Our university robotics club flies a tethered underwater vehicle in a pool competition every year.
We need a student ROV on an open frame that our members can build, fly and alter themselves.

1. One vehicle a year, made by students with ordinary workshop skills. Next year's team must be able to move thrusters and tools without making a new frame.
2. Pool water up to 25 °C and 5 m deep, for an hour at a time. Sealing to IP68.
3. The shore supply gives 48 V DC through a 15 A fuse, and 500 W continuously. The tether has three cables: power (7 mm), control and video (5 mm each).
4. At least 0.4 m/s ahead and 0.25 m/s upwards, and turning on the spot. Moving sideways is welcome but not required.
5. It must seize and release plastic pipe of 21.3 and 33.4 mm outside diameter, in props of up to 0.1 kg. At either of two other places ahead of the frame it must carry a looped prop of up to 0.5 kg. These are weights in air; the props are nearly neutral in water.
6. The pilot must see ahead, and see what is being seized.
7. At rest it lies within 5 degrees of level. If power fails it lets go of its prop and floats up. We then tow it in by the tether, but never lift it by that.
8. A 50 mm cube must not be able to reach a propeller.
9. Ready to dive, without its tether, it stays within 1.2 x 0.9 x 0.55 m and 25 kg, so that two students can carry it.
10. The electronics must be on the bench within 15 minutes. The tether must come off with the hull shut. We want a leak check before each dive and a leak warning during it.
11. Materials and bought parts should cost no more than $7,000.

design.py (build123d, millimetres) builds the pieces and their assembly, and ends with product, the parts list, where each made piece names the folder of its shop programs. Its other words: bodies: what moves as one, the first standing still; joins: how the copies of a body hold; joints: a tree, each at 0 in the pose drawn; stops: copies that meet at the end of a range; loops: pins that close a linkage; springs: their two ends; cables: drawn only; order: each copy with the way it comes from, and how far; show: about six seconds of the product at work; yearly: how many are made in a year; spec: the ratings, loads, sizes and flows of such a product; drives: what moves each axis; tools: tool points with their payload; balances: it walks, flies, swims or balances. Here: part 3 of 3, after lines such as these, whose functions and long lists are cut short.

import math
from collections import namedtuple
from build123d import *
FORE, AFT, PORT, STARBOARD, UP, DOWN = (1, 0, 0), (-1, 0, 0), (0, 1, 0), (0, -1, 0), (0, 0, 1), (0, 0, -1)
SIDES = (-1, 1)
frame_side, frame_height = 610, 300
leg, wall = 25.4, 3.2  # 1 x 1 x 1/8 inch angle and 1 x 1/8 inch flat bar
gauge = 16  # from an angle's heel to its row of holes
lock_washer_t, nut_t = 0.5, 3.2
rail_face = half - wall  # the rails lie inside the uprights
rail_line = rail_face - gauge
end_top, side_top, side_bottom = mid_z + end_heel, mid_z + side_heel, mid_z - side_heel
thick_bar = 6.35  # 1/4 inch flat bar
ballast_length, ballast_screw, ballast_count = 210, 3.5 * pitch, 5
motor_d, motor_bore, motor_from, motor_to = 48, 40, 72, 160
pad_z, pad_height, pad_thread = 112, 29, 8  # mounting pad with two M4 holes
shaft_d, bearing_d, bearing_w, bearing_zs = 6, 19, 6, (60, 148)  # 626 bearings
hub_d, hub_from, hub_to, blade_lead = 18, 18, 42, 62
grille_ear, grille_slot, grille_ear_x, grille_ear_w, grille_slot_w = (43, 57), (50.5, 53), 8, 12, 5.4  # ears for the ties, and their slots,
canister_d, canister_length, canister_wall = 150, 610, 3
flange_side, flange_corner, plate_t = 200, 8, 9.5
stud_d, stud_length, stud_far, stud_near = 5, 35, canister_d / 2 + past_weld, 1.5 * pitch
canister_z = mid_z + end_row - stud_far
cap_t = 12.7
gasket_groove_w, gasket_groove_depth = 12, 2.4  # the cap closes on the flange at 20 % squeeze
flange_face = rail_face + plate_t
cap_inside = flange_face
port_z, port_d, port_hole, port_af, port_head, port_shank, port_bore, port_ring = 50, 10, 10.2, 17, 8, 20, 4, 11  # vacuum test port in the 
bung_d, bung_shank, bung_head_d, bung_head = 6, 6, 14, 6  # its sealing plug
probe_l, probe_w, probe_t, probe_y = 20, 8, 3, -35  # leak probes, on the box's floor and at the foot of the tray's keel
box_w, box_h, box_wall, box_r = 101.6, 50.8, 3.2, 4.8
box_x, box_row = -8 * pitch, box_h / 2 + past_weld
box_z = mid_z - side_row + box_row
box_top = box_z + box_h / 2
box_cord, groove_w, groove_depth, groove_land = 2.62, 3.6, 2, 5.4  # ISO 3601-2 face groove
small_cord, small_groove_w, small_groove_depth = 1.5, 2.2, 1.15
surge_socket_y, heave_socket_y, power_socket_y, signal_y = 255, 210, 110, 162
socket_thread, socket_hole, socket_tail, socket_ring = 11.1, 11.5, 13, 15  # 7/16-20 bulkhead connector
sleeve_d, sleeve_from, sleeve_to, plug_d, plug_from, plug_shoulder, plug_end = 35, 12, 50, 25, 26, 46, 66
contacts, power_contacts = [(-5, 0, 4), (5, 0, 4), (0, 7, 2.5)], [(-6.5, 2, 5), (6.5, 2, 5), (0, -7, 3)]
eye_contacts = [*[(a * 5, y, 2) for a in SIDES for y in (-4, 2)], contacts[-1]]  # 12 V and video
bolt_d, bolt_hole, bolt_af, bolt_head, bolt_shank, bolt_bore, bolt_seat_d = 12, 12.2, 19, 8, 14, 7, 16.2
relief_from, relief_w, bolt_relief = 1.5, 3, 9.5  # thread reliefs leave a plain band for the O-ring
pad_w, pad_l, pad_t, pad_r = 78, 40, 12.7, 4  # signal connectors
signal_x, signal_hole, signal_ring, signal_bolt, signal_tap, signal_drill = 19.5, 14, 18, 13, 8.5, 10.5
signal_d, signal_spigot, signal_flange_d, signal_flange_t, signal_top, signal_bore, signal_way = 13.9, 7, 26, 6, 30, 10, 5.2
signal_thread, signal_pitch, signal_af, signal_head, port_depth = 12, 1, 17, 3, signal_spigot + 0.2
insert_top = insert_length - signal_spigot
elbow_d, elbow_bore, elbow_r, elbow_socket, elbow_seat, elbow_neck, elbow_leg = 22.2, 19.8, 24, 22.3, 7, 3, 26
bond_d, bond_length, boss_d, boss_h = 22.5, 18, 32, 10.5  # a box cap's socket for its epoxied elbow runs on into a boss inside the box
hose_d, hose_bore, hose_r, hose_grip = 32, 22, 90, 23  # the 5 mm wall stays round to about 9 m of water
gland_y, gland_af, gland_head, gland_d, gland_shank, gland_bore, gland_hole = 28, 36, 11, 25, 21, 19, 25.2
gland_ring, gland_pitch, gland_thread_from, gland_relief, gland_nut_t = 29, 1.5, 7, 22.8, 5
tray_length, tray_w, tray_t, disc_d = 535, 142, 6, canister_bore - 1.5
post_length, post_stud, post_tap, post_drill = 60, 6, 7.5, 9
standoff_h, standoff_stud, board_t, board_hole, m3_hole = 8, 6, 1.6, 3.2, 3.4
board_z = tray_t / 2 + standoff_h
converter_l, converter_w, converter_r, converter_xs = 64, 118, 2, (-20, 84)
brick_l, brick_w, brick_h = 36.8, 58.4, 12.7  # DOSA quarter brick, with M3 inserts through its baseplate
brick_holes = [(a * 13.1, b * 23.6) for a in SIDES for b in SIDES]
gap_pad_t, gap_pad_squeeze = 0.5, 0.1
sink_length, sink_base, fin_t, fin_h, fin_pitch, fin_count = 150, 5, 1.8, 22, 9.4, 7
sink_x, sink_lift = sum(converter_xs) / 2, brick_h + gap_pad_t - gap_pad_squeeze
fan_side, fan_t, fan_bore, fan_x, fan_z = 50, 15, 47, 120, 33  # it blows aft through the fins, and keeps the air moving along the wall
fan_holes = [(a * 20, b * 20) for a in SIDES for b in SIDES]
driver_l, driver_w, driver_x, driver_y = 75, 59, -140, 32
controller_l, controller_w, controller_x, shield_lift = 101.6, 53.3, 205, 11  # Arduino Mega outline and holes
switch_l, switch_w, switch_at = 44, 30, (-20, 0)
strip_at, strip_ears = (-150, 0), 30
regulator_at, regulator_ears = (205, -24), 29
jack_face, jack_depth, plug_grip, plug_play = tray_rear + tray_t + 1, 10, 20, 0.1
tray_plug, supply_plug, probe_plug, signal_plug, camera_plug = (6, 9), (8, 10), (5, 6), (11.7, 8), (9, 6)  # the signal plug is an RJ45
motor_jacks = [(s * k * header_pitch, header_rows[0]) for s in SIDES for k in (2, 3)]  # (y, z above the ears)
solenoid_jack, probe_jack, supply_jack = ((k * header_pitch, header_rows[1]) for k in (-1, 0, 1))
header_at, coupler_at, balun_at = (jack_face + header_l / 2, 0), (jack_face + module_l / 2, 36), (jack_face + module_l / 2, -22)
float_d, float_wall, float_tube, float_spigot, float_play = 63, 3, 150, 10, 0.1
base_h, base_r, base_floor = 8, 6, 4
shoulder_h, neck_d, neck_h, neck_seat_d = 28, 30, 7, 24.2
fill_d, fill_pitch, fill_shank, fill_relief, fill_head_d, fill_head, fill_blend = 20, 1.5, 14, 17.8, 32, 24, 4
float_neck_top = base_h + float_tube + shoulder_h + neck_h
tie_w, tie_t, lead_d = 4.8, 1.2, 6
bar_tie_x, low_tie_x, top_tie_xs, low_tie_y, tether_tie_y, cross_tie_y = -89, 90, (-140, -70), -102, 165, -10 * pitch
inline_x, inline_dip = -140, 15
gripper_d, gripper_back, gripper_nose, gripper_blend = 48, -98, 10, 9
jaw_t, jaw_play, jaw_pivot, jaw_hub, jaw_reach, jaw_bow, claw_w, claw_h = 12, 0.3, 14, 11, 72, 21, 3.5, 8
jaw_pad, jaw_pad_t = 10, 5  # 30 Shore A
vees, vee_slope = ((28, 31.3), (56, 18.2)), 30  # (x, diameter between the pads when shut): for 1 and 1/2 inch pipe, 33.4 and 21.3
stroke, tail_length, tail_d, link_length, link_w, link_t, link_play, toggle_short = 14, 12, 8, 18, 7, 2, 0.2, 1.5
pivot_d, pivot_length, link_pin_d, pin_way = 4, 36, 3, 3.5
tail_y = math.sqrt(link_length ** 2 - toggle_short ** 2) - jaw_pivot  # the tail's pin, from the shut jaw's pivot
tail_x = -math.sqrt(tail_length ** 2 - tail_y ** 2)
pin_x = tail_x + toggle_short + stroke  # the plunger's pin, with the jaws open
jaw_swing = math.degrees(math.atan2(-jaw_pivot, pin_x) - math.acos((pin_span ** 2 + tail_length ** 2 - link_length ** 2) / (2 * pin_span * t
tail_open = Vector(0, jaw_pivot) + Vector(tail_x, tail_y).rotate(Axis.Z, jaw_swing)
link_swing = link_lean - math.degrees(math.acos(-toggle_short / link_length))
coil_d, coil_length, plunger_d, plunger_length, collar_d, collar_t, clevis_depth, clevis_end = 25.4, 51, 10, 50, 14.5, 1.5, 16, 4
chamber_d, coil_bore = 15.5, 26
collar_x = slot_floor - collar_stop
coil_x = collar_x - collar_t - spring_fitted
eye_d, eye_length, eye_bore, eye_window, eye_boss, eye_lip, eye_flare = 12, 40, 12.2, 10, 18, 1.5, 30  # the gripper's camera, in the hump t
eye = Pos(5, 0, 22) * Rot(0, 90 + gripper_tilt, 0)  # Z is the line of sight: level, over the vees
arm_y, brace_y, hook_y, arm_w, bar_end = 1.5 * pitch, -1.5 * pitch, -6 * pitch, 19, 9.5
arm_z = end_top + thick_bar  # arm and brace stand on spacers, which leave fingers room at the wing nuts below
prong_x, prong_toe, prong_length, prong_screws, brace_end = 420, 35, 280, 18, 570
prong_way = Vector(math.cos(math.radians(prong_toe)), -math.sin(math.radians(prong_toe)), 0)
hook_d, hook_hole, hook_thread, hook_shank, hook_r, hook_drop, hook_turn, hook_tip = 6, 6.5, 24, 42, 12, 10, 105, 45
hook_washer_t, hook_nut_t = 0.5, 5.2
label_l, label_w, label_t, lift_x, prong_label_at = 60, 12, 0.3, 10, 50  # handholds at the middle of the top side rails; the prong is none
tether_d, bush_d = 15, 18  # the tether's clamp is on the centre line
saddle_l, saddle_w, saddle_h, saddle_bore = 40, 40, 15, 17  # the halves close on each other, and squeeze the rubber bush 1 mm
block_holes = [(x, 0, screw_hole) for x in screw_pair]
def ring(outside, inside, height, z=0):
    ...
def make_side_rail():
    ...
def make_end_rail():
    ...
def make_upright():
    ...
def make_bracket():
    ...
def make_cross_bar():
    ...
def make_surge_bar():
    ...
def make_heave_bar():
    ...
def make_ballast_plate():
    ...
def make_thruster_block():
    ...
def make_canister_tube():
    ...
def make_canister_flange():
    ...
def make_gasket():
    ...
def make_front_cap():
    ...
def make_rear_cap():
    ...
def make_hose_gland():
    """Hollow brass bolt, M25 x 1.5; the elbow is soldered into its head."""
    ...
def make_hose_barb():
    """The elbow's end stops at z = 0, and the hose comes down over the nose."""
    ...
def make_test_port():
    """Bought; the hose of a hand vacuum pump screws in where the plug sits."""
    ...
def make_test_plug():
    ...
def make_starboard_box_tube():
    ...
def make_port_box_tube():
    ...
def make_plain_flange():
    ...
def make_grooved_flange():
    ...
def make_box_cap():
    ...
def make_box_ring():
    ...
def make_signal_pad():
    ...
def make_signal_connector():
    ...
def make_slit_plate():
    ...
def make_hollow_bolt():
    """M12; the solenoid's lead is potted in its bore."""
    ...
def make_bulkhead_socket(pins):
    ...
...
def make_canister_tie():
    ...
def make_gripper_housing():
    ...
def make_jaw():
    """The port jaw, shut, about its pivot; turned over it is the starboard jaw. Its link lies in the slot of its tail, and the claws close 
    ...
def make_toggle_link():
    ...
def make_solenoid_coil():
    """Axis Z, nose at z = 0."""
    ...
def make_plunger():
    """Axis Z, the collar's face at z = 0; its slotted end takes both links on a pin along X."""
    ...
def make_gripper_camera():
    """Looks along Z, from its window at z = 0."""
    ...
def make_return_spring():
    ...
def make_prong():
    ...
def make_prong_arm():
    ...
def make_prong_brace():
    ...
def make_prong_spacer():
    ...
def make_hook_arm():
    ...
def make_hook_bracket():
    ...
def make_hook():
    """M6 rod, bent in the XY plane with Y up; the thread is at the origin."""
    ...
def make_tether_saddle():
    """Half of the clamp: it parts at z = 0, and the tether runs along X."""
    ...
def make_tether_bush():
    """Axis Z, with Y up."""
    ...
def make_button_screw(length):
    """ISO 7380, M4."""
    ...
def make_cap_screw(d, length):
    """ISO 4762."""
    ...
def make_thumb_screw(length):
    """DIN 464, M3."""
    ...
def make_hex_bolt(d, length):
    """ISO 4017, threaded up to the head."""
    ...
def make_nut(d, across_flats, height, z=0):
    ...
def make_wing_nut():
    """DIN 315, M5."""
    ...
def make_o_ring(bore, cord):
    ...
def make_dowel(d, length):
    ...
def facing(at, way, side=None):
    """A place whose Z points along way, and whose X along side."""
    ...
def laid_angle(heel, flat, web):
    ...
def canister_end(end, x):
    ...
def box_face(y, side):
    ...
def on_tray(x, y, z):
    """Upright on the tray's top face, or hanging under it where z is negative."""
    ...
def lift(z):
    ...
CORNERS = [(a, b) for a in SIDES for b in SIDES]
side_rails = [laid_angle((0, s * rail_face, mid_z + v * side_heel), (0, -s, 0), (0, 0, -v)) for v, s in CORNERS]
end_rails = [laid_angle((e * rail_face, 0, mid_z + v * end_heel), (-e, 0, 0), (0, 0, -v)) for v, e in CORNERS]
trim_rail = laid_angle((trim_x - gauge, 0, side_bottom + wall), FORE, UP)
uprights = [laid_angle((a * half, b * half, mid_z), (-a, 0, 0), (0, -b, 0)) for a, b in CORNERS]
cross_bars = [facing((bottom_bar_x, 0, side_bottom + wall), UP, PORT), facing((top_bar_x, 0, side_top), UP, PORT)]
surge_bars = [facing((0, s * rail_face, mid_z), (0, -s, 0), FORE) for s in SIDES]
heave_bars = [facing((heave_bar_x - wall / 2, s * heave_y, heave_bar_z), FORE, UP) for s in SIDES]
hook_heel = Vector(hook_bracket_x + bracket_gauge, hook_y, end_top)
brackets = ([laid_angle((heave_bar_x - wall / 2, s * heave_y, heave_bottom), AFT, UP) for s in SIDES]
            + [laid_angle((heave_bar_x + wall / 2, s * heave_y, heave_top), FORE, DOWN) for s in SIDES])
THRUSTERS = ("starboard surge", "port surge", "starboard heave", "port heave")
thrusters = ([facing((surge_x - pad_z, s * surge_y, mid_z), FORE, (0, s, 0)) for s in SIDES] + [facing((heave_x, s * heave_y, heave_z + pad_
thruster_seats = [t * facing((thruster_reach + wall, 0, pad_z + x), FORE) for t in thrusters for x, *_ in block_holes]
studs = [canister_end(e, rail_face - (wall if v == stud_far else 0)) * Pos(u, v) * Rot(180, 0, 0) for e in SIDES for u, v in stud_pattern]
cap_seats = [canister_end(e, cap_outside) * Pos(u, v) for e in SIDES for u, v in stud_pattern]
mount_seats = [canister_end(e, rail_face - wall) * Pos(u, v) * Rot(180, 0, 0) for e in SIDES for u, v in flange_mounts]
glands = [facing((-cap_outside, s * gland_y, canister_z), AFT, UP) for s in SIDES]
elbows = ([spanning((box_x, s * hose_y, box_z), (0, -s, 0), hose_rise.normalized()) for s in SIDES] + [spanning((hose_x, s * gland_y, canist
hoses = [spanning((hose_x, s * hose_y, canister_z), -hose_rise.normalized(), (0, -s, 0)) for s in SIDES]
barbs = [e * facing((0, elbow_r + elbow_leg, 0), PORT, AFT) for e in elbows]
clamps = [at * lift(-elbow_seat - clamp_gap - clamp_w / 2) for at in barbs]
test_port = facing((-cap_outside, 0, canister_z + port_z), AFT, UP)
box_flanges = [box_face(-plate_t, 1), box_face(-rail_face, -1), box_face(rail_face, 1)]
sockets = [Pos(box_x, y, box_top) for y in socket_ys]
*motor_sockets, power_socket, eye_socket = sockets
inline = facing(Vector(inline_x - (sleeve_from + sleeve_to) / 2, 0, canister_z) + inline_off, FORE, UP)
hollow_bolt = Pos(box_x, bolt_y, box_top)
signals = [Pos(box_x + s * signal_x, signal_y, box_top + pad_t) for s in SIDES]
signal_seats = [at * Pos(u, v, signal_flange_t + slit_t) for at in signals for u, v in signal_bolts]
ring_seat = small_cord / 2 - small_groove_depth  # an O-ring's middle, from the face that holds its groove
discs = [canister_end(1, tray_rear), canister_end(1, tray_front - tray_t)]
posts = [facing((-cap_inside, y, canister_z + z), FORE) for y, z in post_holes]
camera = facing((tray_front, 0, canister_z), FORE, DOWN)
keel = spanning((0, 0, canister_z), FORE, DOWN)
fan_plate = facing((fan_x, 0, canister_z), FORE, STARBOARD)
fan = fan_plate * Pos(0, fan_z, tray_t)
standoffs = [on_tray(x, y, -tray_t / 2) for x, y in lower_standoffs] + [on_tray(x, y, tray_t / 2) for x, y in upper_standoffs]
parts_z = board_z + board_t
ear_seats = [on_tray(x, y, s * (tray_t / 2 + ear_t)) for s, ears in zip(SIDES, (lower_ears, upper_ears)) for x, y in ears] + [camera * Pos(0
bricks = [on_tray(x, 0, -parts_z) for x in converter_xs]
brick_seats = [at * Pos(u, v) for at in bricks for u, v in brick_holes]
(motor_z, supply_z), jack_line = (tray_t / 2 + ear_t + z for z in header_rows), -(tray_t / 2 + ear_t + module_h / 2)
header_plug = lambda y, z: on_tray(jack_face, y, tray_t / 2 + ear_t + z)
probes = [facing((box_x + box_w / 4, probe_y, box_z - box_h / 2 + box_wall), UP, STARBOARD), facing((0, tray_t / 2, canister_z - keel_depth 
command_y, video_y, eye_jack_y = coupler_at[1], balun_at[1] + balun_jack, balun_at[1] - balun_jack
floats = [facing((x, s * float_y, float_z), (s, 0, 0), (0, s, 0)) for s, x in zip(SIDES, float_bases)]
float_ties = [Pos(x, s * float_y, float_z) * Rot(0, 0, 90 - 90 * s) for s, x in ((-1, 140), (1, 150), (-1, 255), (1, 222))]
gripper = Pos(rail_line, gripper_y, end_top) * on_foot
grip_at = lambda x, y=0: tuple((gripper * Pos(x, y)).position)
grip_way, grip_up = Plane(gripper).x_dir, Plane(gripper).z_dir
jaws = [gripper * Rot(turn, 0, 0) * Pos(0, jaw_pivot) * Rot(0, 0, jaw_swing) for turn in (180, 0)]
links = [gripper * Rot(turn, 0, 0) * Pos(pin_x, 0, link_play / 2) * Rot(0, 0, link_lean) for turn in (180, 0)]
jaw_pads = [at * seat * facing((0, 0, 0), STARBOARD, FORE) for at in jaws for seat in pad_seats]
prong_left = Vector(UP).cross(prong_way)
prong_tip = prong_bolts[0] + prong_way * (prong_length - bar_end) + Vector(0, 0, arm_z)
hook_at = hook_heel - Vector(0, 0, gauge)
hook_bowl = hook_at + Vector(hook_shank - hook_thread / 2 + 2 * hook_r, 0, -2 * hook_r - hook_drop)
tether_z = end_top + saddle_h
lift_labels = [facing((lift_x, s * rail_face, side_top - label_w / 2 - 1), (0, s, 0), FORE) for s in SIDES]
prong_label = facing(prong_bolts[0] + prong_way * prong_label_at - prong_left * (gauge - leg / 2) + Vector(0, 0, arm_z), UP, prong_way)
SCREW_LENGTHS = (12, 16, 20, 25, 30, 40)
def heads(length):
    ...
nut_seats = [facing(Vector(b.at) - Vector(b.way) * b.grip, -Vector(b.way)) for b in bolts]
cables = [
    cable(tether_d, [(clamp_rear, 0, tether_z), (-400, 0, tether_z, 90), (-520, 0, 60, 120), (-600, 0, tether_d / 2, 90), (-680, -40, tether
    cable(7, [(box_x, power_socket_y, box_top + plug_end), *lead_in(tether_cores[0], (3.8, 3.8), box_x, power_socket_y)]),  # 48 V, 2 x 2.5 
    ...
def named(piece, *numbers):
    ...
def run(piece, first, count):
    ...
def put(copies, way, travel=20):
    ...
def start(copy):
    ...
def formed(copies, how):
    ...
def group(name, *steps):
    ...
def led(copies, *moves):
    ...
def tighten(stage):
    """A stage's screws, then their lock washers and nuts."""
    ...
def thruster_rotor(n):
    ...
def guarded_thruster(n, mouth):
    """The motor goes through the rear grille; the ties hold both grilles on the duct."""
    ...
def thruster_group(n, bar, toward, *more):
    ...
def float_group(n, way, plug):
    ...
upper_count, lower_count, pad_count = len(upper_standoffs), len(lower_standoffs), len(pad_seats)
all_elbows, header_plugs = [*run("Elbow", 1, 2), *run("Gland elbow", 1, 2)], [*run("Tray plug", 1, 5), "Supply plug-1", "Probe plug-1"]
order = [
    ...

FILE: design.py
    group("rear cap", start("Rear cap-1"), put(run("Gland O-ring", 1, 2), AFT), put("@gland 1", AFT, 30), put("@gland 2", AFT, 30), put(run("Gland nut", 1, 2), FORE), put(run("Tray post", 1, 4), FORE),
          put("Test port O-ring-1", AFT), put("Test port-1", AFT, 30), put("Test port nut-1", FORE), put("Test plug O-ring-1", AFT), put("Test plug-1", AFT),
          put("@tray", FORE), *[led(named("Post screw", *pair), (14, 0, 0), (0, s * 60, 0)) for s, pair in zip(SIDES, ((1, 2), (3, 4)))],
          led(header_plugs, (-plug_grip, 0, 0), (0, 0, flange_side / 2)), led([*run("Signal plug", 1, 2), "Camera plug-1"], (-plug_grip, 0, 0), (0, 0, -flange_side / 2))),
    *[guarded_thruster(n, mouth) for n, mouth in enumerate((AFT, AFT, UP, UP), 1)],
    thruster_group(1, "Surge bar-1", STARBOARD), thruster_group(2, "Surge bar-2", PORT),
    *[thruster_group(n + 2, f"Heave bar-{n}", AFT, put(f"Bracket-{n}", AFT), put(f"Bracket-{n + 2}", FORE), *tighten(THRUSTERS[n + 1])) for n in (1, 2)],
    group("solenoid", start("Solenoid coil-1"), put("Return spring-1", grip_way), put("Solenoid plunger-1", grip_way, 60)),
    *[group(f"jaw {n + 1}", start(f"Jaw-{n + 1}"), *[put(f"Jaw pad-{k + 1}", Plane(at).z_dir) for k, at in enumerate(jaw_pads) if k // pad_count == n],
            put(f"Toggle link-{n + 1}", -Plane(links[n]).x_dir), put(f"Tail pin-{n + 1}", grip_up)) for n in (0, 1)],
    group("gripper", start("Gripper housing-1"), put("@solenoid", -grip_way, 110), formed(["Solenoid potting-1"], "poured"), put("Gripper camera-1", AFT, 60),
          *[put(f"@jaw {n}", (0, s, 0), 70) for n, s in zip((1, 2), SIDES)], put(run("Pivot pin", 1, 2), grip_up, 45), put("Plunger pin-1", -grip_up, 35)),
    group("prong", start("Prong-1"), put(["Prong arm-1", "Prong brace-1"], UP), *tighten("prong"), put("Prong label-1", UP)),
    group("hook rod", start("Hook-1"), put("Hook nut-1", AFT)),
    group("hook", start("Hook arm-1"), put("Hook bracket-1", DOWN), *tighten("hook"), put("@hook rod", FORE), put("Hook washer-1", AFT), put("Hook nut-2", AFT)),
    float_group(1, AFT, "Green float plug-1"), float_group(2, FORE, "Black float plug-1"),
    start("Side rail-1"), put(run("End rail", 1, 2), UP, 30), put("Side rail-2", PORT, 30), *tighten("lower laps"),
    *[put(f"Upright-{n}", (a, b, 0), 40) for n, (a, b) in enumerate(CORNERS, 1)], *tighten("lower corners"),
    put(["Cross bar-1", "End rail-5"], UP, frame_height), *tighten("floor bars"),
    *[put(c, UP, frame_height) for c in run("Ballast plate", 1, ballast_count)], *tighten("ballast"),
    put("@box", UP, frame_height), *tighten("box to rails"),
    put("@starboard surge", UP, frame_height), put("@port surge", UP, frame_height), *tighten("surge bars"),
    put("@canister", UP, frame_height), *tighten("upper ends"), put(run("Side rail", 3, 2), UP, 40), *tighten("upper sides"), *tighten("upper laps"),
    put("@starboard heave", UP, frame_height), put("@port heave", UP, frame_height), *tighten("heave feet"), put("Cross bar-2", UP), *tighten("top bar"),
    put("Gasket-1", AFT, 40), put("@rear cap", AFT, canister_length + 60),  # the cap stays 100 mm out until the hoses are on and their leads plugged in
    formed(run("Hose", 1, 2), "threaded"), *[{"put": named("Hose clamp", n, n + 2), "along": f"Hose-{n}"} for n in (1, 2)],  # a hose is drawn over its wires, clamps on, then bent and pushed onto its elbows
    put(run("Cap washer", 1, 8), AFT), put(run("Wing nut", 1, 8), AFT),
    put("Gasket-2", FORE, 40), put("Front cap-1", FORE, 40), put(run("Cap washer", 9, 8), FORE), put(run("Wing nut", 9, 8), FORE),
    put([*run("Cable plug", 1, 4), "Power plug-1", "Camera lead plug-1"], UP, 30), put([*run("Locking sleeve", 1, 5), "Camera sleeve-1"], UP, 60),
    group("inline connector", start("Inline socket-1"), put("Cable plug-5", FORE), put("Locking sleeve-6", FORE, 60)), put("@inline connector", (0, -1, 0), 20), formed(["Canister tie-1"], "tied"),
    put("@gripper", UP, 40), put(run("Prong spacer", 1, 2), UP), put("@prong", UP, 40), put("@hook", UP, 60), put("Tether saddle-1", UP), put("Tether bush-1", UP), put("Tether saddle-2", UP), *tighten("tools"),
    put("@float 1", UP, 40), put("@float 2", UP, 40),
    put("Lift label-1", STARBOARD), put("Lift label-2", PORT),
    formed([*run("Float tie", 1, 2), "Starboard float tie-1", "Port float tie-1", *run("Green bar tie", 1, 2), *run("Green rail tie", 1, 2), *run("Rail tie", 1, 4), "Cross bar tie-1"], "tied"),
]

if __name__ == "__main__":
    side_rail, end_rail, upright, bracket, cross_bar = make_side_rail(), make_end_rail(), make_upright(), make_bracket(), make_cross_bar()
    surge_bar, heave_bar, block, ballast = make_surge_bar(), make_heave_bar(), make_thruster_block(), make_ballast_plate()
    housing, nozzle, motor_cap, stator, brush_gear = make_thruster_housing(), make_thruster_nozzle(), make_thruster_cap(), make_thruster_stator(), make_brush_gear()
    armature, propeller, shaft_seal, motor_ring, propeller_nut = make_armature(), make_propeller(), make_shaft_seal(), make_o_ring(motor_bore - 3.2, 2), make_nut(5, 8, 4.7, hub_from - 4.7)
    outer_ring, inner_ring = ring(bearing_d, 14.8, bearing_w), ring(14.7, shaft_d, bearing_w)
    front_grille, rear_grille, grille_tie, sticker = make_front_grille(), make_rear_grille(), make_grille_tie(), make_slab(label_l, label_w, label_t)
    flange, gasket, gland, hose, clamp = make_canister_flange(), make_gasket(), make_hose_gland(), make_hose(), make_hose_clamp()
    elbow, gland_elbow, barb, probe = make_elbow(bond_length), make_elbow(elbow_seat), make_hose_barb(), make_slab(probe_l, probe_w, probe_t)
    grooved_flange, box_cap, box_ring = make_grooved_flange(), make_box_cap(), make_box_ring()
    socket, plug, sleeve, signal_connector, slit_plate = make_bulkhead_socket(contacts), make_plug(contacts), make_locking_sleeve(), make_signal_connector(), make_slit_plate()
    signal_insert, signal_socket, lead_plug, link, tail_pin = make_signal_insert(), make_signal_socket(), make_latching_plug(*tray_plug), make_toggle_link(), make_dowel(link_pin_d, jaw_t)
    disc, board, driver, jack_plug, thumb_screw = make_tray_disc(), make_converter_board(), make_motor_driver(), make_latching_plug(*signal_plug), make_thumb_screw(10)
    brick, gap_pad = make_converter_module(), make_slab(brick_l, brick_w, gap_pad_t, [(*p, m3_hole) for p in brick_holes])
    standoff, post = make_standoff(3, 5.5, standoff_h, standoff_stud), make_standoff(3, 5.5, post_length, post_stud)
    float_pipe, float_base, float_shoulder, float_plug = make_float_tube(), make_float_base(), make_float_shoulder(), make_float_plug()
    float_tie, rail_tie, bar_tie, jaw, pivot = make_float_tie(120, (0, 12, 34)), make_rail_tie(), make_bar_tie(), make_jaw(), make_dowel(pivot_d, pivot_length)
    screw = {n: make_button_screw(n) for n in SCREW_LENGTHS}
    lock_washer, washer, nut, wing_nut = ring(9, 4.3, lock_washer_t), ring(10, 5.3, 1), make_nut(4, 7, nut_t), make_wing_nut()
    thruster_screw, stud, signal_screw = make_cap_screw(4, 35), make_hex_bolt(stud_d, stud_length), make_hex_bolt(4, 16)
    small_screw = {n: make_cap_screw(3, n) for n in (6, 10, 20)}
    o_ring = {d: make_o_ring(d, small_cord) for d in (bung_d, port_ring, bolt_d, socket_ring, signal_ring, fill_d, gland_ring)}
    socket_nut, gland_nut, potting = make_nut(socket_thread, 16, 4), make_nut(gland_d, 32, gland_nut_t), ring(signal_bore, signal_way, signal_top - insert_top, insert_top)

    assembly = Compound(children=[
        *[at * side_rail for at in side_rails],  # Side rail
        *[at * end_rail for at in (*end_rails, trim_rail)],  # End rail
        *[at * upright for at in uprights],  # Upright
        *[at * cross_bar for at in cross_bars],  # Cross bar
        *[at * surge_bar for at in surge_bars],  # Surge bar
        *[at * heave_bar for at in heave_bars],  # Heave bar
        *[at * bracket for at in brackets],  # Bracket
        *[cross_bars[0] * lift(wall + k * thick_bar) * ballast for k in range(ballast_count)],  # Ballast plate
        *[at * facing((pad_height, 0, pad_z), FORE, UP) * block for at in thrusters],  # Thruster block
        *[at * housing for at in thrusters],  # Thruster housing
        *[at * nozzle for at in thrusters],  # Nozzle
        *[at * motor_cap for at in thrusters],  # Thruster cap
        *[at * lift(bearing_zs[1] + 6.35) * motor_ring for at in thrusters],  # Thruster O-ring
        *[at * stator for at in thrusters],  # Stator
        *[at * brush_gear for at in thrusters],  # Brush gear
        *[at * shaft_seal for at in thrusters],  # Shaft seal
        *[at * lift(z) * outer_ring for at in thrusters for z in bearing_zs],  # Bearing outer ring
        *[at * lift(z) * inner_ring for at in thrusters for z in bearing_zs],  # Bearing inner ring
        *[at * armature for at in thrusters],  # Armature
        *[at * propeller for at in thrusters],  # Propeller
        *[at * propeller_nut for at in thrusters],  # Propeller nut
        *[at * front_grille for at in thrusters],  # Front grille
        *[at * rear_grille for at in thrusters],  # Rear grille
        *[at * Pos(grille_ear_x, 0, 0) * Rot(0, 0, 90 - 90 * s) * grille_tie for at in thrusters for s in SIDES],  # Grille tie
        *[at * lift(lock_washer_t) * thruster_screw for at in thruster_seats],  # Thruster screw
        canister_end(1, 0) * make_canister_tube(),  # Canister tube-1
        *[canister_end(e, rail_face) * flange for e in SIDES],  # Canister flange
        *[canister_end(e, flange_face - gasket_groove_depth) * gasket for e in SIDES],  # Gasket
        canister_end(-1, cap_inside) * make_rear_cap(),  # Rear cap-1
        canister_end(1, cap_inside) * make_front_cap(),  # Front cap-1
        *[at * stud for at in studs],  # Cap stud
        *[at * washer for at in cap_seats],  # Cap washer
        *[at * lift(1) * Rot(0, 0, 25 * k) * wing_nut for k, at in enumerate(cap_seats)],  # Wing nut
        *[at * lift(lock_washer_t) * screw[12] for at in mount_seats],  # Flange screw
        *[at * gland for at in glands],  # Hose gland
        *[at * lift(ring_seat) * o_ring[gland_ring] for at in glands],  # Gland O-ring
        *[at * lift(-cap_t - gland_nut_t) * gland_nut for at in glands],  # Gland nut
        *[at * elbow for at in elbows[:2]],  # Elbow
        *[at * gland_elbow for at in elbows[2:]],  # Gland elbow
        *[at * barb for at in barbs],  # Hose barb
        *[at * hose for at in hoses],  # Hose
        *[at * clamp for at in clamps],  # Hose clamp
        test_port * make_test_port(),  # Test port-1
        test_port * lift(-ring_seat) * o_ring[port_ring],  # Test port O-ring-1
        test_port * lift(-cap_t - 5) * make_nut(port_d, 16, 5),  # Test port nut-1
        test_port * lift(port_head + ring_seat) * o_ring[bung_d],  # Test plug O-ring-1
        test_port * lift(port_head) * make_test_plug(),  # Test plug-1
        *[at * probe for at in probes],  # Leak probe
        Pos(box_x, 0, box_z) * make_starboard_box_tube(),  # Starboard box tube-1
        Pos(box_x, 0, box_z) * make_port_box_tube(),  # Port box tube-1
        *[at * grooved_flange for at in box_flanges],  # Grooved flange
        box_face(plate_t, -1) * make_plain_flange(),  # Plain flange-1
        *[at * lift(plate_t - groove_depth + box_cord / 2) * box_ring for at in box_flanges],  # Box O-ring
        *[box_face(s * flange_face, s) * box_cap for s in SIDES],  # Box cap
        *[at * socket for at in motor_sockets],  # Bulkhead socket
        power_socket * make_power_inlet(),  # Power inlet-1
        eye_socket * make_bulkhead_socket(eye_contacts),  # Camera socket-1
        *[at * lift(-ring_seat) * o_ring[socket_ring] for at in sockets],  # Socket O-ring
        *[at * lift(-box_wall - 4) * socket_nut for at in sockets],  # Socket nut
        inline * make_inline_socket(),  # Inline socket-1
        *[at * plug for at in (*motor_sockets, inline)],  # Cable plug
        power_socket * make_power_plug(),  # Power plug-1
        eye_socket * make_plug(eye_contacts),  # Camera lead plug-1
        *[at * sleeve for at in (*motor_sockets, power_socket, inline)],  # Locking sleeve
        eye_socket * sleeve,  # Camera sleeve-1
        hollow_bolt * make_hollow_bolt(),  # Hollow bolt-1
        hollow_bolt * ring(bolt_bore, signal_way, bolt_shank + bolt_head, -bolt_shank),  # Bolt potting-1
        hollow_bolt * lift(ring_seat) * o_ring[bolt_d],  # Bolt O-ring-1
        hollow_bolt * lift(-box_wall - 6) * make_nut(bolt_d, 18, 6),  # Hollow bolt nut-1
        Pos(box_x, signal_y, box_top) * make_signal_pad(),  # Signal pad-1
        *[at * signal_connector for at in signals],  # Signal connector
        *[at * signal_insert for at in signals],  # Signal insert
        *[at * signal_socket for at in signals],  # Signal socket
        *[at * potting for at in signals],  # Signal potting
        *[at * lift(ring_seat) * o_ring[signal_ring] for at in signals],  # Signal O-ring
        *[at * lift(signal_flange_t) * slit_plate for at in signals],  # Slit plate
        *[at * lift(lock_washer_t) * signal_screw for at in signal_seats],  # Signal bolt
        Pos(0, 0, canister_z) * make_tray(),  # Tray-1
        *[at * disc for at in discs],  # Tray disc
        keel * make_tray_keel(),  # Tray keel-1
        *[at * post for at in posts],  # Tray post
        *[at * lift(post_length + tray_t) * thumb_screw for at in posts],  # Post screw
        *[at * standoff for at in standoffs],  # Standoff
        *[at * lift(standoff_h + board_t) * small_screw[6] for at in standoffs],  # Board screw
        *[on_tray(x, 0, -board_z) * board for x in converter_xs],  # Converter board
        *[at * brick for at in bricks],  # Converter module
        *[at * lift(-board_t) * Rot(180, 0, 0) * small_screw[6] for at in brick_seats],  # Converter screw
        *[at * lift(brick_h) * gap_pad for at in bricks],  # Gap pad
        on_tray(sink_x, 0, -parts_z - sink_lift) * make_heat_sink(),  # Heat sink-1
        *[at * lift(sink_lift + sink_base) * small_screw[10] for at in brick_seats],  # Sink screw
        fan_plate * make_fan_plate(),  # Fan plate-1
        fan * make_fan(),  # Fan-1
        *[fan * Pos(u, v, fan_t) * small_screw[20] for u, v in fan_holes],  # Fan screw
        *[on_tray(driver_x, s * driver_y, board_z) * driver for s in SIDES],  # Motor driver
        on_tray(controller_x, 0, board_z) * make_controller(),  # Controller-1
        on_tray(controller_x, 0, board_z + shield_lift) * make_ethernet_shield(),  # Ethernet board-1
        on_tray(*switch_at, board_z) * make_solenoid_switch(),  # Solenoid switch-1
        on_tray(*strip_at, -tray_t / 2) * make_terminal_strip(),  # Terminal strip-1
        on_tray(*regulator_at, -tray_t / 2) * make_regulator(),  # 12 V converter-1
        on_tray(*balun_at, -tray_t / 2) * make_video_balun(),  # Video balun-1
        on_tray(*coupler_at, -tray_t / 2) * make_ethernet_coupler(),  # Ethernet coupler-1
        on_tray(*header_at, tray_t / 2) * make_tray_socket(),  # Tray socket-1
        *[header_plug(*at) * lead_plug for at in (*motor_jacks, solenoid_jack)],  # Tray plug
        header_plug(*supply_jack) * make_latching_plug(*supply_plug),  # Supply plug-1
        header_plug(*probe_jack) * make_latching_plug(*probe_plug),  # Probe plug-1
        *[on_tray(jack_face, y, jack_line) * jack_plug for y in (command_y, video_y)],  # Signal plug
        on_tray(jack_face, eye_jack_y, jack_line) * make_latching_plug(*camera_plug),  # Camera plug-1
        camera * make_camera(),  # Camera-1
        *[at * small_screw[10] for at in ear_seats],  # Module screw
        *[at * lift(base_h) * float_pipe for at in floats],  # Float tube
        *[at * float_base for at in floats],  # Float base
        *[at * lift(base_h + float_tube) * float_shoulder for at in floats],  # Float shoulder
        *[at * lift(float_neck_top + ring_seat) * o_ring[fill_d] for at in floats],  # Float O-ring
        floats[0] * lift(float_neck_top) * float_plug,  # Green float plug-1
        floats[1] * lift(float_neck_top) * float_plug,  # Black float plug-1
        floats[0] * make_sand(),  # Trim sand-1
        *[at * float_tie for at in float_ties[:2]],  # Float tie
        float_ties[2] * make_float_tie(40, (-45, 95, -20)),  # Starboard float tie-1
        float_ties[3] * make_float_tie(80, (70, 25, 95)),  # Port float tie-1
        Pos(inline_x, 0, canister_z) * make_canister_tie(),  # Canister tie-1
        *[Pos(bar_tie_x, 0, 0) * at * bar_tie for at in surge_bars],  # Green bar tie
        *[Pos(low_tie_x, 0, 0) * at * rail_tie for at in side_rails[:2]],  # Green rail tie
        *[Pos(x, 0, 0) * side_rails[3] * rail_tie for x in top_tie_xs],  # Rail tie
        *[Pos(0, y, 0) * end_rails[k] * rail_tie for k, y in ((0, low_tie_y), (2, tether_tie_y))],  # Rail tie
        Pos(0, cross_tie_y, 0) * cross_bars[1] * make_cross_bar_tie(),  # Cross bar tie-1
        gripper * make_gripper_housing(),  # Gripper housing-1
        gripper * eye * make_gripper_camera(),  # Gripper camera-1
        *[at * jaw for at in jaws],  # Jaw
        *[at * make_slab(jaw_pad, jaw_t, jaw_pad_t) for at in jaw_pads],  # Jaw pad
        *[gripper * Pos(0, s * jaw_pivot, -pivot_length / 2) * pivot for s in SIDES],  # Pivot pin
        *[at * link for at in links],  # Toggle link
        *[at * Pos(tail_x, tail_y, -jaw_t / 2) * tail_pin for at in jaws],  # Tail pin
        gripper * Pos(pin_x, 0, -plunger_d / 2) * make_dowel(link_pin_d, plunger_d),  # Plunger pin-1
        facing(grip_at(coil_x), grip_way) * make_solenoid_coil(),  # Solenoid coil-1
        facing(grip_at(collar_x), grip_way, grip_up) * make_plunger(),  # Solenoid plunger-1
        facing(grip_at(coil_x), grip_way) * make_return_spring(),  # Return spring-1
        facing(grip_at(gripper_back), grip_way) * ring(coil_bore, 5.2, coil_x - coil_length - gripper_back),  # Solenoid potting-1
        laid_angle(prong_tip - prong_way * (prong_length / 2) - prong_left * gauge, prong_left, DOWN) * make_prong(),  # Prong-1
        Pos(rail_line, arm_y, arm_z) * make_prong_arm(),  # Prong arm-1
        Pos(rail_line, brace_y, arm_z) * make_prong_brace(),  # Prong brace-1
        *[Pos(rail_line, y, end_top) * make_prong_spacer() for y in (arm_y, brace_y)],  # Prong spacer
        Pos(rail_line, hook_y, end_top) * make_hook_arm(),  # Hook arm-1
        facing(hook_at - Vector(hook_thread / 2, 0, 0), STARBOARD, FORE) * make_hook(),  # Hook-1
        laid_angle(hook_heel, AFT, DOWN) * make_hook_bracket(),  # Hook bracket-1
        facing(hook_at, AFT) * lift(wall) * ring(12, 6.4, hook_washer_t),  # Hook washer-1
        *[at * make_nut(hook_d, 10, hook_nut_t) for at in (facing(hook_at, FORE), facing(hook_at, AFT) * lift(wall + hook_washer_t))],  # Hook nut
        *[facing((-rail_line, 0, tether_z), way, FORE) * make_tether_saddle() for way in (DOWN, UP)],  # Tether saddle
        facing((-rail_line, 0, tether_z), FORE, PORT) * make_tether_bush(),  # Tether bush-1
        *[at * sticker for at in lift_labels],  # Lift label
        prong_label * sticker,  # Prong label-1
        *[at * screw[12] for at in heads(12)],  # Screw M4x12
        *[at * screw[16] for at in heads(16)],  # Screw M4x16
        *[at * screw[20] for at in heads(20)],  # Screw M4x20
        *[at * screw[25] for at in heads(25)],  # Screw M4x25
        *[at * screw[30] for at in heads(30)],  # Screw M4x30
        *[at * screw[40] for at in heads(40)],  # Screw M4x40
        *[at * lock_washer for at in (*nut_seats, *thruster_seats, *mount_seats, *signal_seats)],  # Lock washer
        *[at * lift(lock_washer_t) * nut for at in nut_seats],  # Nut M4
    ])


# ================================================================ product
ALU, STAINLESS, BRONZE = "aluminium 6061-T6", "stainless steel 304", "phosphor bronze"
THRUSTER = "SeaBotix BTD150 sealed thruster, brushed DC motor 19.1 V 4.25 A 110 W"
SOLENOID = "potted tubular pull solenoid 25 x 51, 24 V 28 W, 14 mm stroke, slotted plunger with a vent groove, with a 110 C thermal cut-out"


def made(folder, material=ALU, finish="aluminium", **more):
    return {"folder": folder, "material": material, "finish": finish, **more}


def bought(name, material, finish, grams=None, **more):
    return {"bought": name, "material": material, "finish": finish, **({"grams": grams} if grams else {}), **more}


def standard(name):
    return {"bought": name, "material": STAINLESS, "finish": "stainless steel"}


def thread(male, d, step, first, last):
    return {"male": male, "d": d, "pitch": step, "from": list(first), "to": list(last)}


def axial(male, d, step, z0, z1):
    return thread(male, d, step, (0, 0, z0), (0, 0, z1))


def o_ring_of(bore):
    return {"bought": f"ORING {bore}x{small_cord}", "material": "rubber NBR"}


def standoff_of(length, stud):
    return bought(f"brass hex standoff M3 x {length}, male-female", "brass C360", "brass", threads=[axial(True, 3, 0.5, 0, -stud), axial(False, 3, 0.5, length, length - 6)])


def tie_of(length, finish="black plastic"):
    return bought(f"nylon cable tie {length} x {tie_w}", "PA6", finish, flexible=True)


sleeve_thread = (plug_d, 2, sleeve_from, plug_from)
fill_thread = [axial(True, fill_d, fill_pitch, -relief_from - relief_w, -fill_shank)]
bulkhead_threads = [axial(True, socket_thread, 1.27, -2, -socket_tail), axial(True, *sleeve_thread)]
pin_at = grip_at(pin_x)
JAWS = ("starboard", "port")

product = {
    "name": "Student underwater ROV with an open aluminium frame",
    "yearly": 1,
    "pieces": {
        "Side rail": made("side_rail"), "End rail": made("end_rail"), "Upright": made("upright"), "Cross bar": made("cross_bar"), "Surge bar": made("surge_bar"),
        "Heave bar": made("heave_bar"), "Bracket": made("bracket"), "Thruster block": made("thruster_block"), "Ballast plate": made("ballast_plate", STAINLESS, "stainless steel"),
        "Thruster housing": bought(THRUSTER, ALU, "black plastic", 190, threads=[thread(False, 4, 0.7, (pad_height, 0, pad_z + x), (pad_height - pad_thread, 0, pad_z + x)) for x, *_ in block_holes]),
        "Nozzle": bought(THRUSTER, "PA6-GF30", "black plastic", 95), "Thruster cap": bought(THRUSTER, ALU, "black plastic", 55), "Thruster O-ring": bought(THRUSTER, "rubber NBR", "black rubber", 1),
        "Stator": bought(THRUSTER, "steel DC01", "blackened steel", 165), "Brush gear": bought(THRUSTER, "bakelite", "#6a4a2a plastic", 8), "Shaft seal": bought(THRUSTER, "rubber NBR", "black rubber", 1),
        "Bearing outer ring": bought(THRUSTER, "stainless steel 420", "stainless steel", 4), "Bearing inner ring": bought(THRUSTER, "stainless steel 420", "stainless steel", 4),
        "Armature": bought(THRUSTER, "stainless steel 316", "copper", 165), "Propeller": bought(THRUSTER, "PA6-GF30", "black plastic", 8), "Propeller nut": bought(THRUSTER, "stainless steel 316", "stainless steel", 1),
        "Thruster screw": standard("ISO4762 M4x35"),
        "Front grille": made("front_grille", "PA12", "black plastic"), "Rear grille": made("rear_grille", "PA12", "black plastic"), "Grille tie": tie_of(200),
        "Canister tube": made("canister_tube"), "Canister flange": made("canister_flange"), "Gasket": made("gasket", "rubber EPDM", "black rubber"),
        "Rear cap": made("rear_cap", "PC", "clear"), "Front cap": made("front_cap", "PC", "clear"),
        "Cap stud": standard(f"ISO4017 M5x{stud_length}"), "Cap washer": standard("ISO7089 M5"), "Wing nut": standard("DIN315 M5"), "Flange screw": standard("ISO7380 M4x12"),
        "Hose gland": made("hose_gland", "brass C360", "brass"), "Gland O-ring": o_ring_of(gland_ring),
        "Gland nut": bought("brass lock nut M25 x 1.5", "brass C360", "brass", threads=[axial(False, gland_d, gland_pitch, 0, gland_nut_t)]),
        "Elbow": bought("copper long-radius elbow, 3/4 inch, plain ends", "copper", "copper"),
        "Gland elbow": bought("copper long-radius elbow, 3/4 inch, plain ends, one leg short", "copper", "copper"),
        "Hose": bought(f"nylon-reinforced heavy-wall soft PVC hose {hose_bore} x {hose_d}", "TPE", "#aab4c8 plastic", flexible=True),
        "Hose barb": made("hose_barb", "brass C360", "brass"),
        "Test port": bought("vacuum test port M10, anodised", ALU, "black paint", threads=[axial(True, port_d, 1.5, -2, -port_shank), axial(False, bung_d, 1, port_head - small_groove_depth, 0)]),
        "Test plug": bought("knurled sealing plug M6, anodised", ALU, "black paint", threads=[axial(True, bung_d, 1, -small_groove_depth, -bung_shank)]),
        "Test port O-ring": o_ring_of(port_ring), "Test plug O-ring": o_ring_of(bung_d), "Test port nut": standard("ISO4035 M10"),
        "Leak probe": bought("self-adhesive leak probe with two electrodes, 5 V", "FR4", "#1c6b3a plastic", 1),
        "Hose clamp": bought("worm-drive hose clamp 25-40", STAINLESS, "stainless steel", 15),
        "Starboard box tube": made("starboard_box_tube"), "Port box tube": made("port_box_tube"), "Grooved flange": made("grooved_flange"), "Plain flange": made("plain_flange"), "Box cap": made("box_cap"),
        "Box O-ring": bought("O-ring 94.92 x 2.62 (AS568-154)", "rubber NBR", "black rubber"),
        "Bulkhead socket": bought("underwater bulkhead connector, female, 2 contacts 10 A, polarised by a guide pin, 7/16-20", "brass C360", "brass", 55, threads=bulkhead_threads),
        "Power inlet": bought("underwater bulkhead power connector, male, 2 contacts 25 A, polarised by a guide pin, 7/16-20", "brass C360", "brass", 60, threads=bulkhead_threads),
        "Power plug": bought("underwater cable power connector, female, 2 contacts 25 A, polarised", "PA6", "black rubber", 25),
        "Camera socket": bought("underwater bulkhead connector, female, 4 contacts 5 A, polarised by a guide pin, 7/16-20", "brass C360", "brass", 55, threads=bulkhead_threads),
        "Camera lead plug": bought("underwater cable connector, male, 4 contacts 5 A, polarised by a guide pin", "PA6", "black rubber", 25),
        "Camera sleeve": bought("connector locking sleeve, black", "acetal (POM)", "black plastic", threads=[axial(False, *sleeve_thread)]),
        "Socket O-ring": o_ring_of(socket_ring), "Socket nut": bought("brass nut 7/16-20", "brass C360", "brass", threads=[axial(False, socket_thread, 1.27, 0, 4)]),
        "Inline socket": bought("underwater inline connector, female, 2 contacts 10 A, polarised", "PA6", "black rubber", 25, threads=[axial(True, *sleeve_thread)]),
        "Cable plug": bought("underwater cable connector, male, 2 contacts 10 A, polarised by a guide pin", "PA6", "black rubber", 25),
        "Locking sleeve": bought("connector locking sleeve", "acetal (POM)", "#a01820 plastic", threads=[axial(False, *sleeve_thread)]),
        "Hollow bolt": made("hollow_bolt", "brass C360", "brass"), "Bolt O-ring": o_ring_of(bolt_d), "Hollow bolt nut": {"bought": "ISO4035 M12", "material": "brass C360", "finish": "brass"},
        "Bolt potting": bought("epoxy potting resin, 1 ml", "epoxy resin", "black plastic", 1),
        "Signal insert": bought("circular pin insert, 8 ways 2 A, keyed", "PBT-GF30 V0", "black plastic", 2),
        "Signal socket": bought("circular panel socket M12 x 1, 8 ways 2 A, keyed", "PBT-GF30 V0", "black plastic", 8, threads=[axial(True, signal_thread, signal_pitch, -port_depth, 1 - pad_t - box_wall)]),
        "Signal pad": made("signal_pad", threads=[thread(False, signal_thread, signal_pitch, (s * signal_x, 0, pad_t - port_depth), (s * signal_x, 0, 0)) for s in SIDES]),
        "Signal connector": made("signal_connector"), "Signal potting": bought("epoxy potting resin, 2 ml", "epoxy resin", "black plastic", 2),
        "Signal O-ring": o_ring_of(signal_ring), "Slit plate": made("slit_plate"), "Signal bolt": standard("ISO4017 M4x16"),
        "Tray": made("tray", "acrylic", "clear"), "Tray disc": made("tray_disc", "acrylic", "clear"), "Tray keel": made("tray_keel", "acrylic", "clear"), "Fan plate": made("fan_plate", "acrylic", "clear"),
        "Tray post": standoff_of(post_length, post_stud), "Standoff": standoff_of(standoff_h, standoff_stud),
        **{f"{use} screw": standard(f"ISO4762 M3x{n}") for use, n in (("Board", 6), ("Converter", 6), ("Sink", 10), ("Module", 10), ("Fan", 20))},
        "Post screw": bought("knurled thumb screw M3 x 10 (DIN 464)", STAINLESS, "stainless steel", threads=[axial(True, 3, 0.5, 0, -10)]),
        "Converter board": made("converter_board", "FR4", "#1c6b3a plastic"),
        "Converter module": bought("quarter-brick DC-DC converter module with baseplate, 36-75 V in (100 V surge), 24 V 12.5 A out, 14 W loss", ALU, "aluminium", 75,
                                   threads=[thread(False, 3, 0.5, (*p, 0), (*p, brick_h)) for p in brick_holes]),
        "Gap pad": bought("thermal pad for a quarter brick, 0.5 thick, 3 W/mK", "silicone", "grey rubber", 3), "Fan": bought("axial fan 50 x 15, 12 V 1.5 W", "PBT-GF30 V0", "black plastic", 25),
        "Heat sink": made("heat_sink", "aluminium 6063-T6"),
        "Motor driver": bought("dual H-bridge motor driver board, 24 V 2 x 12 A, with current sense outputs and a current limit, set to 5.8 A", "FR4", "#30308c plastic", 62),
        "Controller": bought("Arduino Mega 2560 controller board, 12 V", "FR4", "#0a6a8c plastic", 37), "Ethernet board": bought("Ethernet shield board, 5 V", "FR4", "#1a4a9c plastic", 25),
        "Solenoid switch": bought("MOSFET driver board with PWM holding current and freewheel diode, 24 V 5 A", "FR4", "#1c6b3a plastic", 12),
        "Terminal strip": bought("barrier terminal strip, 4 ways 20 A", "PBT-GF30 V0", "black plastic", 35),
        "12 V converter": bought("potted DC-DC converter module, 24 V to 12 V 3 A", ALU, "aluminium", 85), "Video balun": bought("two-channel video balun module with 12 V pass-through", "ABS", "black plastic", 25),
        "Tray socket": bought("latching power connector socket with mounting ears, 7 x 2 ways 20 A", "PBT-GF30 V0", "black plastic", 25),
        "Tray plug": bought("latching power connector plug, keyed, 2 ways 9 A", "PA6", "white plastic", 2), "Supply plug": bought("latching power connector plug, keyed, 2 ways 20 A", "PA6", "black plastic", 4),
        "Probe plug": bought("latching connector plug, keyed, 2 ways", "PA6", "white plastic", 1),
        "Signal plug": bought("RJ45 plug", "PC", "clear", 2), "Camera plug": bought("latching connector plug, keyed, 4 ways", "PA6", "black plastic", 1),
        "Ethernet coupler": bought("RJ45 coupler module with mounting ears", "ABS", "white plastic", 12),
        "Camera": bought("colour video camera with LED ring, 12 V 2 W", "ABS", "black plastic", 45),
        "Gripper camera": bought(f"sealed inspection camera {eye_d} x {eye_length} with LEDs, 120 degree lens, 12 V 1 W, IP68", STAINLESS, "stainless steel", 15),
        "Float tube": made("float_tube", "PVC", "clear"), "Float base": made("float_base", "PVC", "clear"),
        "Float shoulder": made("float_shoulder", "PVC", "clear", threads=[axial(False, fill_d, fill_pitch, shoulder_h + neck_h - small_groove_depth, shoulder_h - 4)]),
        "Green float plug": made("float_plug", "PVC", "#14604c plastic", threads=fill_thread), "Black float plug": made("float_plug", "PVC", "black plastic", threads=fill_thread),
        "Float O-ring": o_ring_of(fill_d), "Trim sand": bought("dry sand, 90 ml", "sand", "#8a7a55 paint", 140),
        "Float tie": tie_of(300), "Starboard float tie": tie_of(370), "Port float tie": tie_of(370), "Canister tie": tie_of(550),
        "Green bar tie": tie_of(100, "#70c030 plastic"), "Green rail tie": tie_of(120, "#70c030 plastic"), "Rail tie": tie_of(120), "Cross bar tie": tie_of(100),
        "Gripper housing": made("gripper_housing", "PA12", "#d8c414 plastic"), "Jaw": made("jaw", "PA12", "#e0601c plastic"), "Jaw pad": bought(f"soft rubber pad {jaw_pad} x {jaw_t} x {jaw_pad_t}, 30 Shore A", "rubber CR", "black rubber"),
        "Toggle link": made("toggle_link", BRONZE, BRONZE), "Tail pin": standard(f"ISO2338 {link_pin_d}x{jaw_t}"), "Plunger pin": standard(f"ISO2338 {link_pin_d}x{plunger_d}"),
        "Pivot pin": bought(f"hinge pin {pivot_d} x {pivot_length}, knurled at one end", STAINLESS, "stainless steel"),  # the knurl bites into the upper cheek; drawn plain
        "Solenoid coil": bought(SOLENOID, "stainless steel 430", "stainless steel", 140), "Solenoid plunger": bought(SOLENOID, "stainless steel 430", "stainless steel", 42),
        "Return spring": made("return_spring", STAINLESS, "stainless steel"), "Solenoid potting": bought("epoxy potting resin, 5 ml", "epoxy resin", "black plastic", 6),
        "Prong": made("prong"), "Prong arm": made("prong_arm", ALU, "dark grey paint"), "Prong brace": made("prong_brace"), "Prong spacer": made("prong_spacer"),
        "Hook arm": made("hook_arm", "PC", "clear"), "Hook bracket": made("hook_bracket"), "Hook": made("hook", STAINLESS, "stainless steel"),
        "Hook washer": {"bought": "DIN137 M6", "finish": "zinc steel"}, "Hook nut": standard("ISO4032 M6"),
        "Lift label": bought(f"self-adhesive vinyl label {label_l} x {label_w}, LIFT HERE", "PVC", "#20a040 plastic"),
        "Prong label": bought(f"self-adhesive vinyl label {label_l} x {label_w}, NO LIFT", "PVC", "#c02020 plastic"),
        "Tether saddle": made("tether_saddle", "PA12", "black plastic"), "Tether bush": bought(f"split rubber cable insert {bush_d} x {saddle_w}, with three holes", "rubber EPDM", "black rubber"),
        **{f"Screw M4x{n}": standard(f"ISO7380 M4x{n}") for n in SCREW_LENGTHS},
        "Lock washer": {"bought": "DIN137 M4", "finish": "zinc steel"}, "Nut M4": standard("ISO4032 M4"),
    },
    "bodies": {"frame": ["Side rail-1"], **{f"{name} rotor": thruster_rotor(n) for n, name in enumerate(THRUSTERS, 1)},
               "plunger": ["Solenoid plunger-1", "Plunger pin-1"], **{f"{name} link": [f"Toggle link-{n}"] for n, name in enumerate(JAWS, 1)},
               **{f"{name} jaw": [f"Jaw-{n + 1}", f"Tail pin-{n + 1}", *run("Jaw pad", n * pad_count + 1, pad_count)] for n, name in enumerate(JAWS)}},

    "joins": [
        *[["Canister tube-1", c, "weld"] for c in run("Canister flange", 1, 2)],  # TIG fillets all round
        *[["Starboard box tube-1", c, "weld"] for c in run("Grooved flange", 1, 2)],
        *[["Port box tube-1", c, "weld"] for c in ("Plain flange-1", "Grooved flange-3", "Signal pad-1")],
        *[[f"Elbow-{n}", f"Box cap-{n}", "glue"] for n in (1, 2)],  # epoxy
        *[[f"Signal {piece}-{n}", f"Signal connector-{n}", "glue"] for piece in ("potting", "insert") for n in (1, 2)], ["Bolt potting-1", "Hollow bolt-1", "glue"],
        ["Leak probe-1", "Starboard box tube-1", "glue"], ["Leak probe-2", "Tray keel-1", "glue"],  # self-adhesive
        *[[c, "Gripper housing-1", "glue"] for c in ("Solenoid coil-1", "Solenoid potting-1", "Gripper camera-1")], *[[f"Jaw pad-{k + 1}", f"Jaw-{k // pad_count + 1}", "glue"] for k in range(len(jaw_pads))],
        *[[f"Gland elbow-{n}", f"Hose gland-{n}", "solder"] for n in (1, 2)], *[[f"Hose barb-{n}", elbow, "solder"] for n, elbow in enumerate(all_elbows, 1)],
        *[[f"Converter module-{n}", f"Converter board-{n}", "solder"] for n in (1, 2)],
        *[[f"Gap pad-{n}", f"Converter module-{n}", "glue"] for n in (1, 2)],  # self-adhesive
        *[[a, b, "glue"] for a in ("Tray-1", "Tray keel-1") for b in (*run("Tray disc", 1, 2), "Fan plate-1")], ["Tray-1", "Tray keel-1", "glue"],  # solvent cement
        *[[c, "Tray socket-1", "snap"] for c in header_plugs],
        *[[*pair, "snap"] for pair in (("Signal plug-1", "Ethernet coupler-1"), ("Signal plug-2", "Video balun-1"), ("Camera plug-1", "Video balun-1"))],
        *[[f"Float tube-{n}", f"Float {end}-{n}", "glue"] for n in (1, 2) for end in ("base", "shoulder")],
        *[[f"Hose clamp-{n}", f"Hose-{2 - n % 2}", "clamp"] for n in (1, 2, 3, 4)],
        *[[f"Hose-{n}", f"{piece}-{n}", "press"] for piece in ("Elbow", "Gland elbow") for n in (1, 2)],  # pushed on over the barbs, which stretch it from 22 to 25
        *[[c, "Gripper housing-1", "press"] for c in run("Pivot pin", 1, 2)], *[[f"Tail pin-{n}", f"Jaw-{n}", "press"] for n in (1, 2)], ["Plunger pin-1", "Solenoid plunger-1", "press"],
        ["Ethernet board-1", "Controller-1", "press"],  # pin headers
        ["Trim sand-1", "Float tube-1", "rests"],
        *[[tie, c, "tie"] for tie, n in (("Float tie-1", 1), ("Starboard float tie-1", 1), ("Float tie-2", 2), ("Port float tie-1", 2)) for c in (f"Float tube-{n}", f"Side rail-{n + 2}")],
        *[["Canister tie-1", c, "tie"] for c in ("Canister tube-1", "Locking sleeve-6")],
        *[[f"Grille tie-{2 * n - k}", f"{end} grille-{n}", "tie"] for n in (1, 2, 3, 4) for k in (1, 0) for end in ("Front", "Rear")],
        *[[f"Front grille-{n}", f"Nozzle-{n}", "glue"] for n in (1, 2, 3, 4)],  # dabs of silicone against turning; the ties draw both grilles onto the duct's ends
        *[[f"Lift label-{n}", f"Side rail-{n + 2}", "glue"] for n in (1, 2)], ["Prong label-1", "Prong-1", "glue"],  # self-adhesive
        *[[f"Green bar tie-{n}", f"Surge bar-{n}", "tie"] for n in (1, 2)], *[[f"Green rail tie-{n}", f"Side rail-{n}", "tie"] for n in (1, 2)],
        *[[f"Rail tie-{n}", rail, "tie"] for n, rail in enumerate(("Side rail-4", "Side rail-4", "End rail-1", "End rail-3"), 1)], ["Cross bar tie-1", "Cross bar-2", "tie"],
    ],
    "joints": [
        *[{"name": f"{name} propeller", "type": "hinge", "on": "frame", "moves": f"{name} rotor", "at": list((at * lift(hub_to)).position), "axis": list(way)}
          for name, at, way in zip(THRUSTERS, thrusters, (FORE, FORE, DOWN, DOWN))],
        {"name": "grip", "type": "slide", "on": "frame", "moves": "plunger", "at": list(grip_at(coil_x)), "axis": list(-grip_way), "range": [0, stroke]},
        *[{"name": f"{name} jaw", "type": "hinge", "on": "frame", "moves": f"{name} jaw", "at": list(grip_at(0, s * jaw_pivot)), "axis": list(grip_up * -s), "range": [0, jaw_swing]}
          for name, s in zip(JAWS, SIDES)],
        *[{"name": f"{name} link", "type": "hinge", "on": "plunger", "moves": f"{name} link", "at": list(pin_at), "axis": list(grip_up * -s), "range": [0, link_swing]} for name, s in zip(JAWS, SIDES)],
    ],
    "loops": [{"between": [f"{name} link", f"{name} jaw"], "at": list(grip_at(tail_open.X, s * tail_open.Y)), "axis": list(grip_up)} for name, s in zip(JAWS, SIDES)],
    # The spring pushes the plunger out until its collar meets the housing
    "stops": [{"joint": "grip", "at": 0, "between": ["Solenoid plunger-1", "Gripper housing-1"]}, {"joint": "grip", "at": stroke, "between": ["Solenoid plunger-1", "Solenoid coil-1"]}],
    "springs": [{"copy": "Return spring-1", "from": ["frame", list(grip_at(coil_x))], "to": ["plunger", list(grip_at(collar_x - collar_t))]}],
    "drives": [
        # 60 W at the shaft at 4,500 rpm gives 21.6 N of thrust, and 28.4 N briefly
        *[{"joint": f"{name} propeller", "by": [f"Stator-{n}", f"Armature-{n}"], "rated": 0.13, "peak": 0.18, "speed": 27000, "brake": False} for n, name in enumerate(THRUSTERS, 1)],
        # The solenoid pulls 9 N from its full stroke and 45 N at its seat; the spring takes 1.4 to 4.7 N of that. Each vee presses its pipe with 20 N (1/2 inch) or 29 N (1 inch), for which the toggle asks 35 N at most.
        # At the holding current, wet pipe slides along itself at 14 or 20 N, and takes 90 or 150 N to pull out of the jaws
        {"joint": "grip", "by": ["Solenoid coil-1", "Solenoid plunger-1"], "rated": 9, "peak": 45, "speed": 60, "brake": False},
    ],
    # Weights in air, of pipe props that are nearly neutral in water; 0.1 kg of wet weight at the prong dips the nose 9 degrees
    "tools": [{"on": "Prong-1", "at": list(prong_tip), "payload_kg": 0.5}, {"on": "Hook-1", "at": list(hook_bowl), "payload_kg": 0.5},
              {"on": "Jaw-2", "at": list((jaws[1] * Pos(vees[0][0], -jaw_pivot)).position), "payload_kg": 0.1}],
    "balances": True,  # it swims: 22.1 litres, 0.15 kg light with its cables, and the centre of buoyancy 17 above the centre of mass
    "cables": cables,
    "order": order,
    "show": [
        {"move": {**{f"{name} propeller": 360 * turns for name, turns in zip(THRUSTERS, counts)}, "grip": grip}, "seconds": 1.2, "steady": True}
        for counts, grip in (((0, 0, 3, 3), 0), ((3, 3, 3, 3), 0), ((4, 4, 4, 4), stroke), ((7, 1, 1, 1), stroke), ((4, -2, -2, -2), 0))
    ],
    "spec": {"grams": 19240, "volts": 48, "watts": 500, "ip": 68},
}
